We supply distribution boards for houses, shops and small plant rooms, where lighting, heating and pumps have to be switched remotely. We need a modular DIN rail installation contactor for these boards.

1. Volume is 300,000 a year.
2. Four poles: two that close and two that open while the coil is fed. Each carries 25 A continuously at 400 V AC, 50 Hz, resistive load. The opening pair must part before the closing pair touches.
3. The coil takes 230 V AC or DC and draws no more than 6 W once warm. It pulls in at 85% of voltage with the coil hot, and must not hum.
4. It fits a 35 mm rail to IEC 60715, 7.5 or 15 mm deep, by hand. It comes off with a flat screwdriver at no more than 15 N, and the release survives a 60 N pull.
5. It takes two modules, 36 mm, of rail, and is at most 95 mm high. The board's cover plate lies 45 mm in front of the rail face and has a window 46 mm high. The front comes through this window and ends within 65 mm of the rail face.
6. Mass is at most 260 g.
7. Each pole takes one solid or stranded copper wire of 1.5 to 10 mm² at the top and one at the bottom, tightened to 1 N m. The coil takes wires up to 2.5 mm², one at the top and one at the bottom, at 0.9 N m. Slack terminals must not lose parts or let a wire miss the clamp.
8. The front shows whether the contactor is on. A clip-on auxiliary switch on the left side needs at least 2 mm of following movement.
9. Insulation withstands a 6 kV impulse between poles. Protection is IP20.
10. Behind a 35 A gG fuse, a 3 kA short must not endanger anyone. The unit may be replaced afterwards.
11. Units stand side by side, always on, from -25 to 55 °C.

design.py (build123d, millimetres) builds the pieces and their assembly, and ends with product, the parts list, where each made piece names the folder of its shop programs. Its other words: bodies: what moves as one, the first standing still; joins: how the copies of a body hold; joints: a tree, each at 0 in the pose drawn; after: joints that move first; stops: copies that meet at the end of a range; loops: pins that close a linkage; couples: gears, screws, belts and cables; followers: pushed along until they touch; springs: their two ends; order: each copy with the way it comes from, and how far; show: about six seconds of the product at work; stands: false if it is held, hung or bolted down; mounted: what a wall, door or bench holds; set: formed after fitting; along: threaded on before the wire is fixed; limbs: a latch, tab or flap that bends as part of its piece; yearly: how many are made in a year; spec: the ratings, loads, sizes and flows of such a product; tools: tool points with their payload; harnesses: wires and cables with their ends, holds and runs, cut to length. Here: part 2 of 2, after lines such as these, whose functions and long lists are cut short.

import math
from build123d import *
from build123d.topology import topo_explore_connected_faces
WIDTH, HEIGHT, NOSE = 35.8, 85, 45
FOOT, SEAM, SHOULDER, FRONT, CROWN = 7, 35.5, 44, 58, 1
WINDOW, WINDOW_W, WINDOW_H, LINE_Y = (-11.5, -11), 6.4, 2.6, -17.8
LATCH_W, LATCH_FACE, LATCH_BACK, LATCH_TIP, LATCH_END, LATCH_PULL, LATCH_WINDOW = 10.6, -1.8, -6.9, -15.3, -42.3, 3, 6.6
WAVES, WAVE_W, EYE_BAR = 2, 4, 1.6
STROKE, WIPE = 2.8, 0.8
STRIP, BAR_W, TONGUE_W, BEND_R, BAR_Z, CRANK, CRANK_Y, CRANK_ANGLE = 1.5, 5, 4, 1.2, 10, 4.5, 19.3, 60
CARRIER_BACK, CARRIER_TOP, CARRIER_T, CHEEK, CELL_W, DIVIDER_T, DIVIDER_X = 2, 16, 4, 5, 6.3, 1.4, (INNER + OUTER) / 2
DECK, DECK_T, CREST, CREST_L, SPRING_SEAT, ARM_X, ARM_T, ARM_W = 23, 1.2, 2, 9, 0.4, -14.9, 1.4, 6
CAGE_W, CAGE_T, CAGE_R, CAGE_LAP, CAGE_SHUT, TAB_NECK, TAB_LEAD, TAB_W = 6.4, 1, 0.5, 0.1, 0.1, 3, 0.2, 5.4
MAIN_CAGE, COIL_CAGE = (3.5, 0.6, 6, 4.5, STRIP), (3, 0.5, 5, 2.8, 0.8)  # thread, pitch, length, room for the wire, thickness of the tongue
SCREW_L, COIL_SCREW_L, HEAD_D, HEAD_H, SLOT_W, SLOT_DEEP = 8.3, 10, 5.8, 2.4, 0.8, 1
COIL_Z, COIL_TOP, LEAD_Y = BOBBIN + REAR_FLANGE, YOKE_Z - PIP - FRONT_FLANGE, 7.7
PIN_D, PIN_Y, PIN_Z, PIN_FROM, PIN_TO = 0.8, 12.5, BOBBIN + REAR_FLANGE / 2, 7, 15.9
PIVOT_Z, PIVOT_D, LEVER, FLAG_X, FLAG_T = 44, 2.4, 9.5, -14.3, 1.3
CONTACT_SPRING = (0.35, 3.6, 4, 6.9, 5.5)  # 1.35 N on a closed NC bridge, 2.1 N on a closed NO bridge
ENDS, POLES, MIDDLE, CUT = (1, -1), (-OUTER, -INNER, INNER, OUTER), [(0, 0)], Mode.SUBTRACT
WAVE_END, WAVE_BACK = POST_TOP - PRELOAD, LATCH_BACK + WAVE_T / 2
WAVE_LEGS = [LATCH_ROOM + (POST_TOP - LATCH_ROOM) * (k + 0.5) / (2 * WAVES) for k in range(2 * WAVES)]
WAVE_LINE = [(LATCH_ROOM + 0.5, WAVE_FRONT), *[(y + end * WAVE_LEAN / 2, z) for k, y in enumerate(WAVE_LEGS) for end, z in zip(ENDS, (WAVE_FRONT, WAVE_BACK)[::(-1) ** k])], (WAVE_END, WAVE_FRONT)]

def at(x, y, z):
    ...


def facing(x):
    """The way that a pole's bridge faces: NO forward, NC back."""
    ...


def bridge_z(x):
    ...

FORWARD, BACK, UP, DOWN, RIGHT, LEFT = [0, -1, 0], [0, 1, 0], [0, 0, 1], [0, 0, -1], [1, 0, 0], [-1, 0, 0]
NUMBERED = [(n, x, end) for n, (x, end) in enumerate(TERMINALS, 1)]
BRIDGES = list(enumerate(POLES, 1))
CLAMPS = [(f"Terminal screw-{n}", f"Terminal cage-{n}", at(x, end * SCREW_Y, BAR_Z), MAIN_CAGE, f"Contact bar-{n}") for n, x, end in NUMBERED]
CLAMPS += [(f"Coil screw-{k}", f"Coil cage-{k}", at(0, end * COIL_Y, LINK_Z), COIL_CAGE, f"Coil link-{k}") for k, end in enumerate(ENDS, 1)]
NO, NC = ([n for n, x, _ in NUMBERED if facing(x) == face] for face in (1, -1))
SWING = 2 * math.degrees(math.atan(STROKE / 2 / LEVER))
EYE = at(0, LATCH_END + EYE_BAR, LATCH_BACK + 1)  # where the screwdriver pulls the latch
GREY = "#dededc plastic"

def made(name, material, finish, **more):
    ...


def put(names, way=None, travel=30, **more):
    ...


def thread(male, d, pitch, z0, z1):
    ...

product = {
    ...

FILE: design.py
    "pieces": {
        **made("Base", "PA6-GF30 V0", GREY), **made("Cover", "PA6-GF30 V0", GREY),
        **made("Deck", "PA6-GF30 V0", "black plastic"), **made("Carrier", "PBT-GF30 V0", "white plastic"),
        **made("Bobbin", "PBT-GF30 V0", "#c0281e plastic"),
        **made("Flag", "PA6 V0", "#4c9a48 plastic"), **made("Rail latch", "acetal (POM)", "black plastic"),
        **made("Contact bar", "copper ETP", "silver"), **made("Contact bridge", "copper ETP", "silver"), **made("Contact tip", "silver contact AgNi", "silver"),
        **made("Terminal cage", "steel DC01", "zinc steel", threads=thread(False, *MAIN_CAGE[:2], STRIP / 2 + CAGE_LAP, STRIP / 2 + 3 * (CAGE_T + CAGE_LAP))),
        **made("Terminal screw", "bolt steel 23MnB4", "zinc steel", threads=thread(True, *MAIN_CAGE[:2], -SCREW_L, -MAIN_CAGE[1])),
        **made("Coil cage", "steel DC01", "zinc steel"), **made("Coil link", "brass C260", "tin"), **made("Coil pin", "brass C260", "tin"),
        **made("Yoke", "steel DC01", "zinc steel", set=True), **made("Pole plate", "steel DC01", "zinc steel"),
        **made("Core", "cold-heading steel C10C", "nickel", set=True), **made("Pole bush", "cold-heading steel C10C", "nickel"),
        **made("Plunger", "cold-heading steel C10C", "dark grey ptfe"), **made("Guide pin", "brass C260", "brass"), **made("Buffer", "rubber EPDM", "black rubber"),
        **made("Winding", "copper winding", "copper"), **made("Coil wrap", "insulation winding", "yellow plastic"), **made("Rectifier board", "FR4", "green"),
        **made("Contact spring", "stainless steel 304", "stainless steel"), **made("Return spring", "stainless steel 304", "stainless steel"),
        "Coil screw": {"bought": "ISO7045 M3x10 8.8", "finish": "zinc steel"},
        "Case rivet": {"bought": "tubular rivet DIN 7340 3 x 0.3 x 35", "material": "brass C260", "finish": "brass", "grams": 0.8, "set": True},
    },
    "bodies": {
        "case": ["Base-1"], "flag": ["Flag-1"], "latch": ["Rail latch-1"],
        "carrier": ["Carrier-1", "Plunger-1", "Guide pin-1"],  # the plunger has 0.3 of play in its slot
        **{f"bridge {k}": [f"Contact bridge-{k}", f"Contact tip-{7 + 2 * k}", f"Contact tip-{8 + 2 * k}"] for k, _ in BRIDGES},
        **{copy.lower(): [copy] for clamp in CLAMPS for copy in clamp[:2]},
    },
    "joins": [
        *[[f"Contact tip-{n}", f"Contact bar-{n}", "weld"] for n, _, _ in NUMBERED],
        *[[f"Contact tip-{8 + n}", f"Contact bridge-{(n + 1) // 2}", "weld"] for n, _, _ in NUMBERED],
        ["Core-1", "Yoke-1", "stake"], ["Yoke-1", "Pole plate-1", "stake"], ["Pole bush-1", "Pole plate-1", "press"], ["Guide pin-1", "Plunger-1", "press"],
        ["Winding-1", "Bobbin-1", "linked"], ["Coil wrap-1", "Winding-1", "linked"], ["Deck-1", "Base-1", "snap"], ["Rail latch-1", "Base-1", "snap"],
        *[join for k in (1, 2) for join in (
            [f"Case rivet-{k}", "Base-1", "stake"], [f"Case rivet-{k}", "Cover-1", "stake"], [f"Coil pin-{k}", "Bobbin-1", "press"],
            [f"Coil pin-{k}", "Rectifier board-1", "solder"], [f"Coil link-{k}", "Rectifier board-1", "solder"])],
    ],
    "joints": [
        {"name": "pull in", "type": "slide", "on": "case", "moves": "carrier", "at": at(0, 0, CARRIER_TOP), "axis": FORWARD, "range": [0, STROKE]},
        *[{"name": f"wipe {k}", "type": "slide", "on": "carrier", "moves": f"bridge {k}", "at": at(x, 0, bridge_z(x)), "axis": BACK, "range": [0, WIPE]} for k, x in BRIDGES],
        {"name": "flag", "type": "hinge", "on": "case", "moves": "flag", "at": at(FLAG_X, WINDOW[1], PIVOT_Z), "axis": RIGHT, "range": [0, SWING]},
        {"name": "release", "type": "slide", "on": "case", "moves": "latch", "at": EYE, "axis": DOWN, "range": [0, LATCH_PULL]},
        *[joint for bolt, nut, where, (_, pitch, _, room, _), _ in CLAMPS for joint in (
            {"name": f"turn {bolt}", "type": "hinge", "on": "case", "moves": bolt.lower(), "at": where, "axis": BACK, "range": [0, 360 * (room - CAGE_SHUT) / pitch]},
            {"name": f"draw {nut}", "type": "slide", "on": "case", "moves": nut.lower(), "at": where, "axis": FORWARD, "range": [0, room - CAGE_SHUT]})],
    ],
    "couples": [{"follows": f"draw {nut}", "drive": f"turn {bolt}", "ratio": size[1] / 360, "between": [nut, bolt]} for bolt, nut, _, size, _ in CLAMPS],
    "stops": [
        {"joint": "pull in", "at": 0, "between": ["Carrier-1", "Base-1"]}, {"joint": "pull in", "at": STROKE, "between": ["Guide pin-1", "Core-1"]},
        *[{"joint": "release", "at": end, "between": ["Rail latch-1", "Base-1"]} for end in (0, LATCH_PULL)],
        *[{"joint": f"draw {nut}", "at": end, "between": [nut, tongue]} for _, nut, _, size, tongue in CLAMPS for end in (0, size[3] - CAGE_SHUT)],
    ],
    "loops": [{"between": ["carrier", "flag"], "type": "slot", "at": at(ARM_X, WINDOW[1] + LEVER, PIVOT_Z - STROKE / 2), "axis": RIGHT, "along": UP}],
    "followers": [{"joint": f"wipe {k}", "between": [f"Contact tip-{7 + 2 * k}", f"Contact tip-{2 * k - 1}"], "toward": -facing(x)} for k, x in BRIDGES]
    + [{"joint": "latch spring", "between": ["latch spring", "Base-1"], "toward": -1}],
    "limbs": [{
        "name": "latch spring", "of": "Rail latch-1", "box": [[-WAVE_W / 2 - 0.5, WAVE_END - 0.5, LATCH_BACK - 0.5], [WAVE_W / 2 + 0.5, sum(WAVE_LEGS[-2:]) / 2, 0]],
        "at": at(0, *WAVE_LINE[-3]), "axis": LEFT, "range": [0, 31]}],
    "springs": [
        *[{"copy": f"Contact spring-{k}", "from": ["carrier", at(x, 0, bridge_z(x) - facing(x) * (STRIP / 2 + CONTACT_SPRING[4]))],
           "to": [f"bridge {k}", at(x, 0, bridge_z(x) - facing(x) * STRIP / 2)]} for k, x in BRIDGES],
        {"copy": "Return spring-1", "from": ["case", at(0, 0, DECK + SPRING_SEAT)], "to": ["carrier", at(0, 0, CARRIER_TOP)]},
    ],
    "harnesses": [{  # the winding's own ends, stranded, sleeved, wrapped and soldered on its pins
        "name": name, "after": "Winding-1",
        "ends": {"coil": {"on": "Winding-1", "by": "lead", "at": at(x, end * LEAD_Y, COIL_Z - 0.55), "out": RIGHT},
                 "pin": {"on": f"Coil pin-{k}", "by": "solder", "at": at(13, end * (PIN_Y - PIN_D / 2), PIN_Z), "out": [0, 0, -end]}},
        "runs": [["coil", 15.7 - x, "pin"]], "wires": [[net, "coil.1", "pin.1", f"AWG32 PTFE {colour}", 0.02]],
    } for k, end, x, name, net, colour in ((1, 1, 1, "Coil start", "COIL+", "red"), (2, -1, 9, "Coil finish", "COIL-", "black"))],
    "order": [
        *[{"group": f"terminal {n}", "steps": [
            put(f"Contact bar-{n}"), put(f"Contact tip-{n}", [0, facing(x), 0], 5), put(f"Terminal cage-{n}", [0, 0, end], 10), put(f"Terminal screw-{n}", FORWARD, 10)]} for n, x, end in NUMBERED],
        *[{"group": f"moving contact {k}", "steps": [put(f"Contact bridge-{k}"), put(f"Contact tip-{7 + 2 * k}, Contact tip-{8 + 2 * k}", [0, -facing(x), 0], 5)]} for k, x in BRIDGES],
        {"group": "plunger", "steps": [put("Plunger-1"), put("Guide pin-1", FORWARD, 10)]},
        {"group": "carrier", "steps": [
            put("Carrier-1"), *[put(f"@moving contact {k}", path=[[0, facing(x) * (3.1 + WIPE * (facing(x) > 0)), 0], [0, 0, 20]]) for k, x in BRIDGES],
            put([f"Contact spring-{k}" for k, _ in BRIDGES], UP, 15), put("@plunger", UP, 15)]},
        {"group": "coil", "steps": [put("Bobbin-1"), put("Coil pin-1, Coil pin-2", RIGHT, 10), put("Winding-1", in_place="wound"), put("Coil wrap-1", in_place="wound")]},
        {"group": "rear pole", "steps": [put("Pole plate-1"), put("Pole bush-1", BACK, 15)]},  # the same press then drives a ball of the bore's size through the bush, from its flange
        {"group": "magnet", "steps": [put("Yoke-1"), put("Core-1", BACK, 35), put("@coil", BACK, 35), put("@rear pole", BACK, 15)]},
        *[{"group": f"coil terminal {k}", "steps": [put(f"Coil link-{k}"), put(f"Coil cage-{k}", [0, 0, end], 10), put(f"Coil screw-{k}", FORWARD, 15)]} for k, end in enumerate(ENDS, 1)],
        {"group": "drive", "steps": [
            put("Deck-1"), put("@magnet", FORWARD), put("@coil terminal 1", FORWARD), put("@coil terminal 2", FORWARD), put("Rectifier board-1", RIGHT, 15)]},
        put("Base-1"), *[put(f"@terminal {n}", FORWARD, 40) for n in NC], put("@carrier", FORWARD, 40), *[put(f"@terminal {n}", FORWARD, 40) for n in NO],
        put("Return spring-1", FORWARD, 40), put("@drive", FORWARD, 45), put("Flag-1", LEFT, 15), put("Buffer-1", FORWARD, 10),
        put("Cover-1", FORWARD), put("Case rivet-1, Case rivet-2", FORWARD, 60),
        put("Rail latch-1", path=[[0, 0, 13], [0, 10, 0]]),
    ],
    "show": [
        {"move": {"release": LATCH_PULL}, "seconds": 0.6}, {"move": {"release": 0}, "seconds": 0.3},
        {"move": {"turn Coil screw-1": 1080, "turn Coil screw-2": 1080, "turn Terminal screw-1": 1080}, "seconds": 1.2},
        *[{"move": {"pull in": to}, "seconds": 1} for to in (STROKE, 0, STROKE, 0)],
    ],
    "stands": False, "mounted": ["Base-1"],
    "spec": {
        "size": [WIDTH, FRONT + FOOT, HEIGHT], "grams": 235, "mates": [["Base-1", "DIN foot"]],
        "swap": {"pull": FORWARD, "grip": "Cover-1", "release": "release", "live": False, "tools": True},
        "volts": 400, "amps": 25, "hz": 50, "ka": 3, "bil_kv": 6,  # of the poles, behind a 35 A fuse; the coil is a circuit of its own at 230 V AC or DC
        "watts": 4, "watts_lost": 8, "ip": 20, "ambient": 55, "celsius": [-25, 55],  # lost in the coil and the two closed poles
        "loads": [{"joint": "turn Terminal screw-1", "newton_metres": 1}, {"joint": "turn Coil screw-1", "newton_metres": 0.9}, {"joint": "release", "newtons": 60}],
    },
}
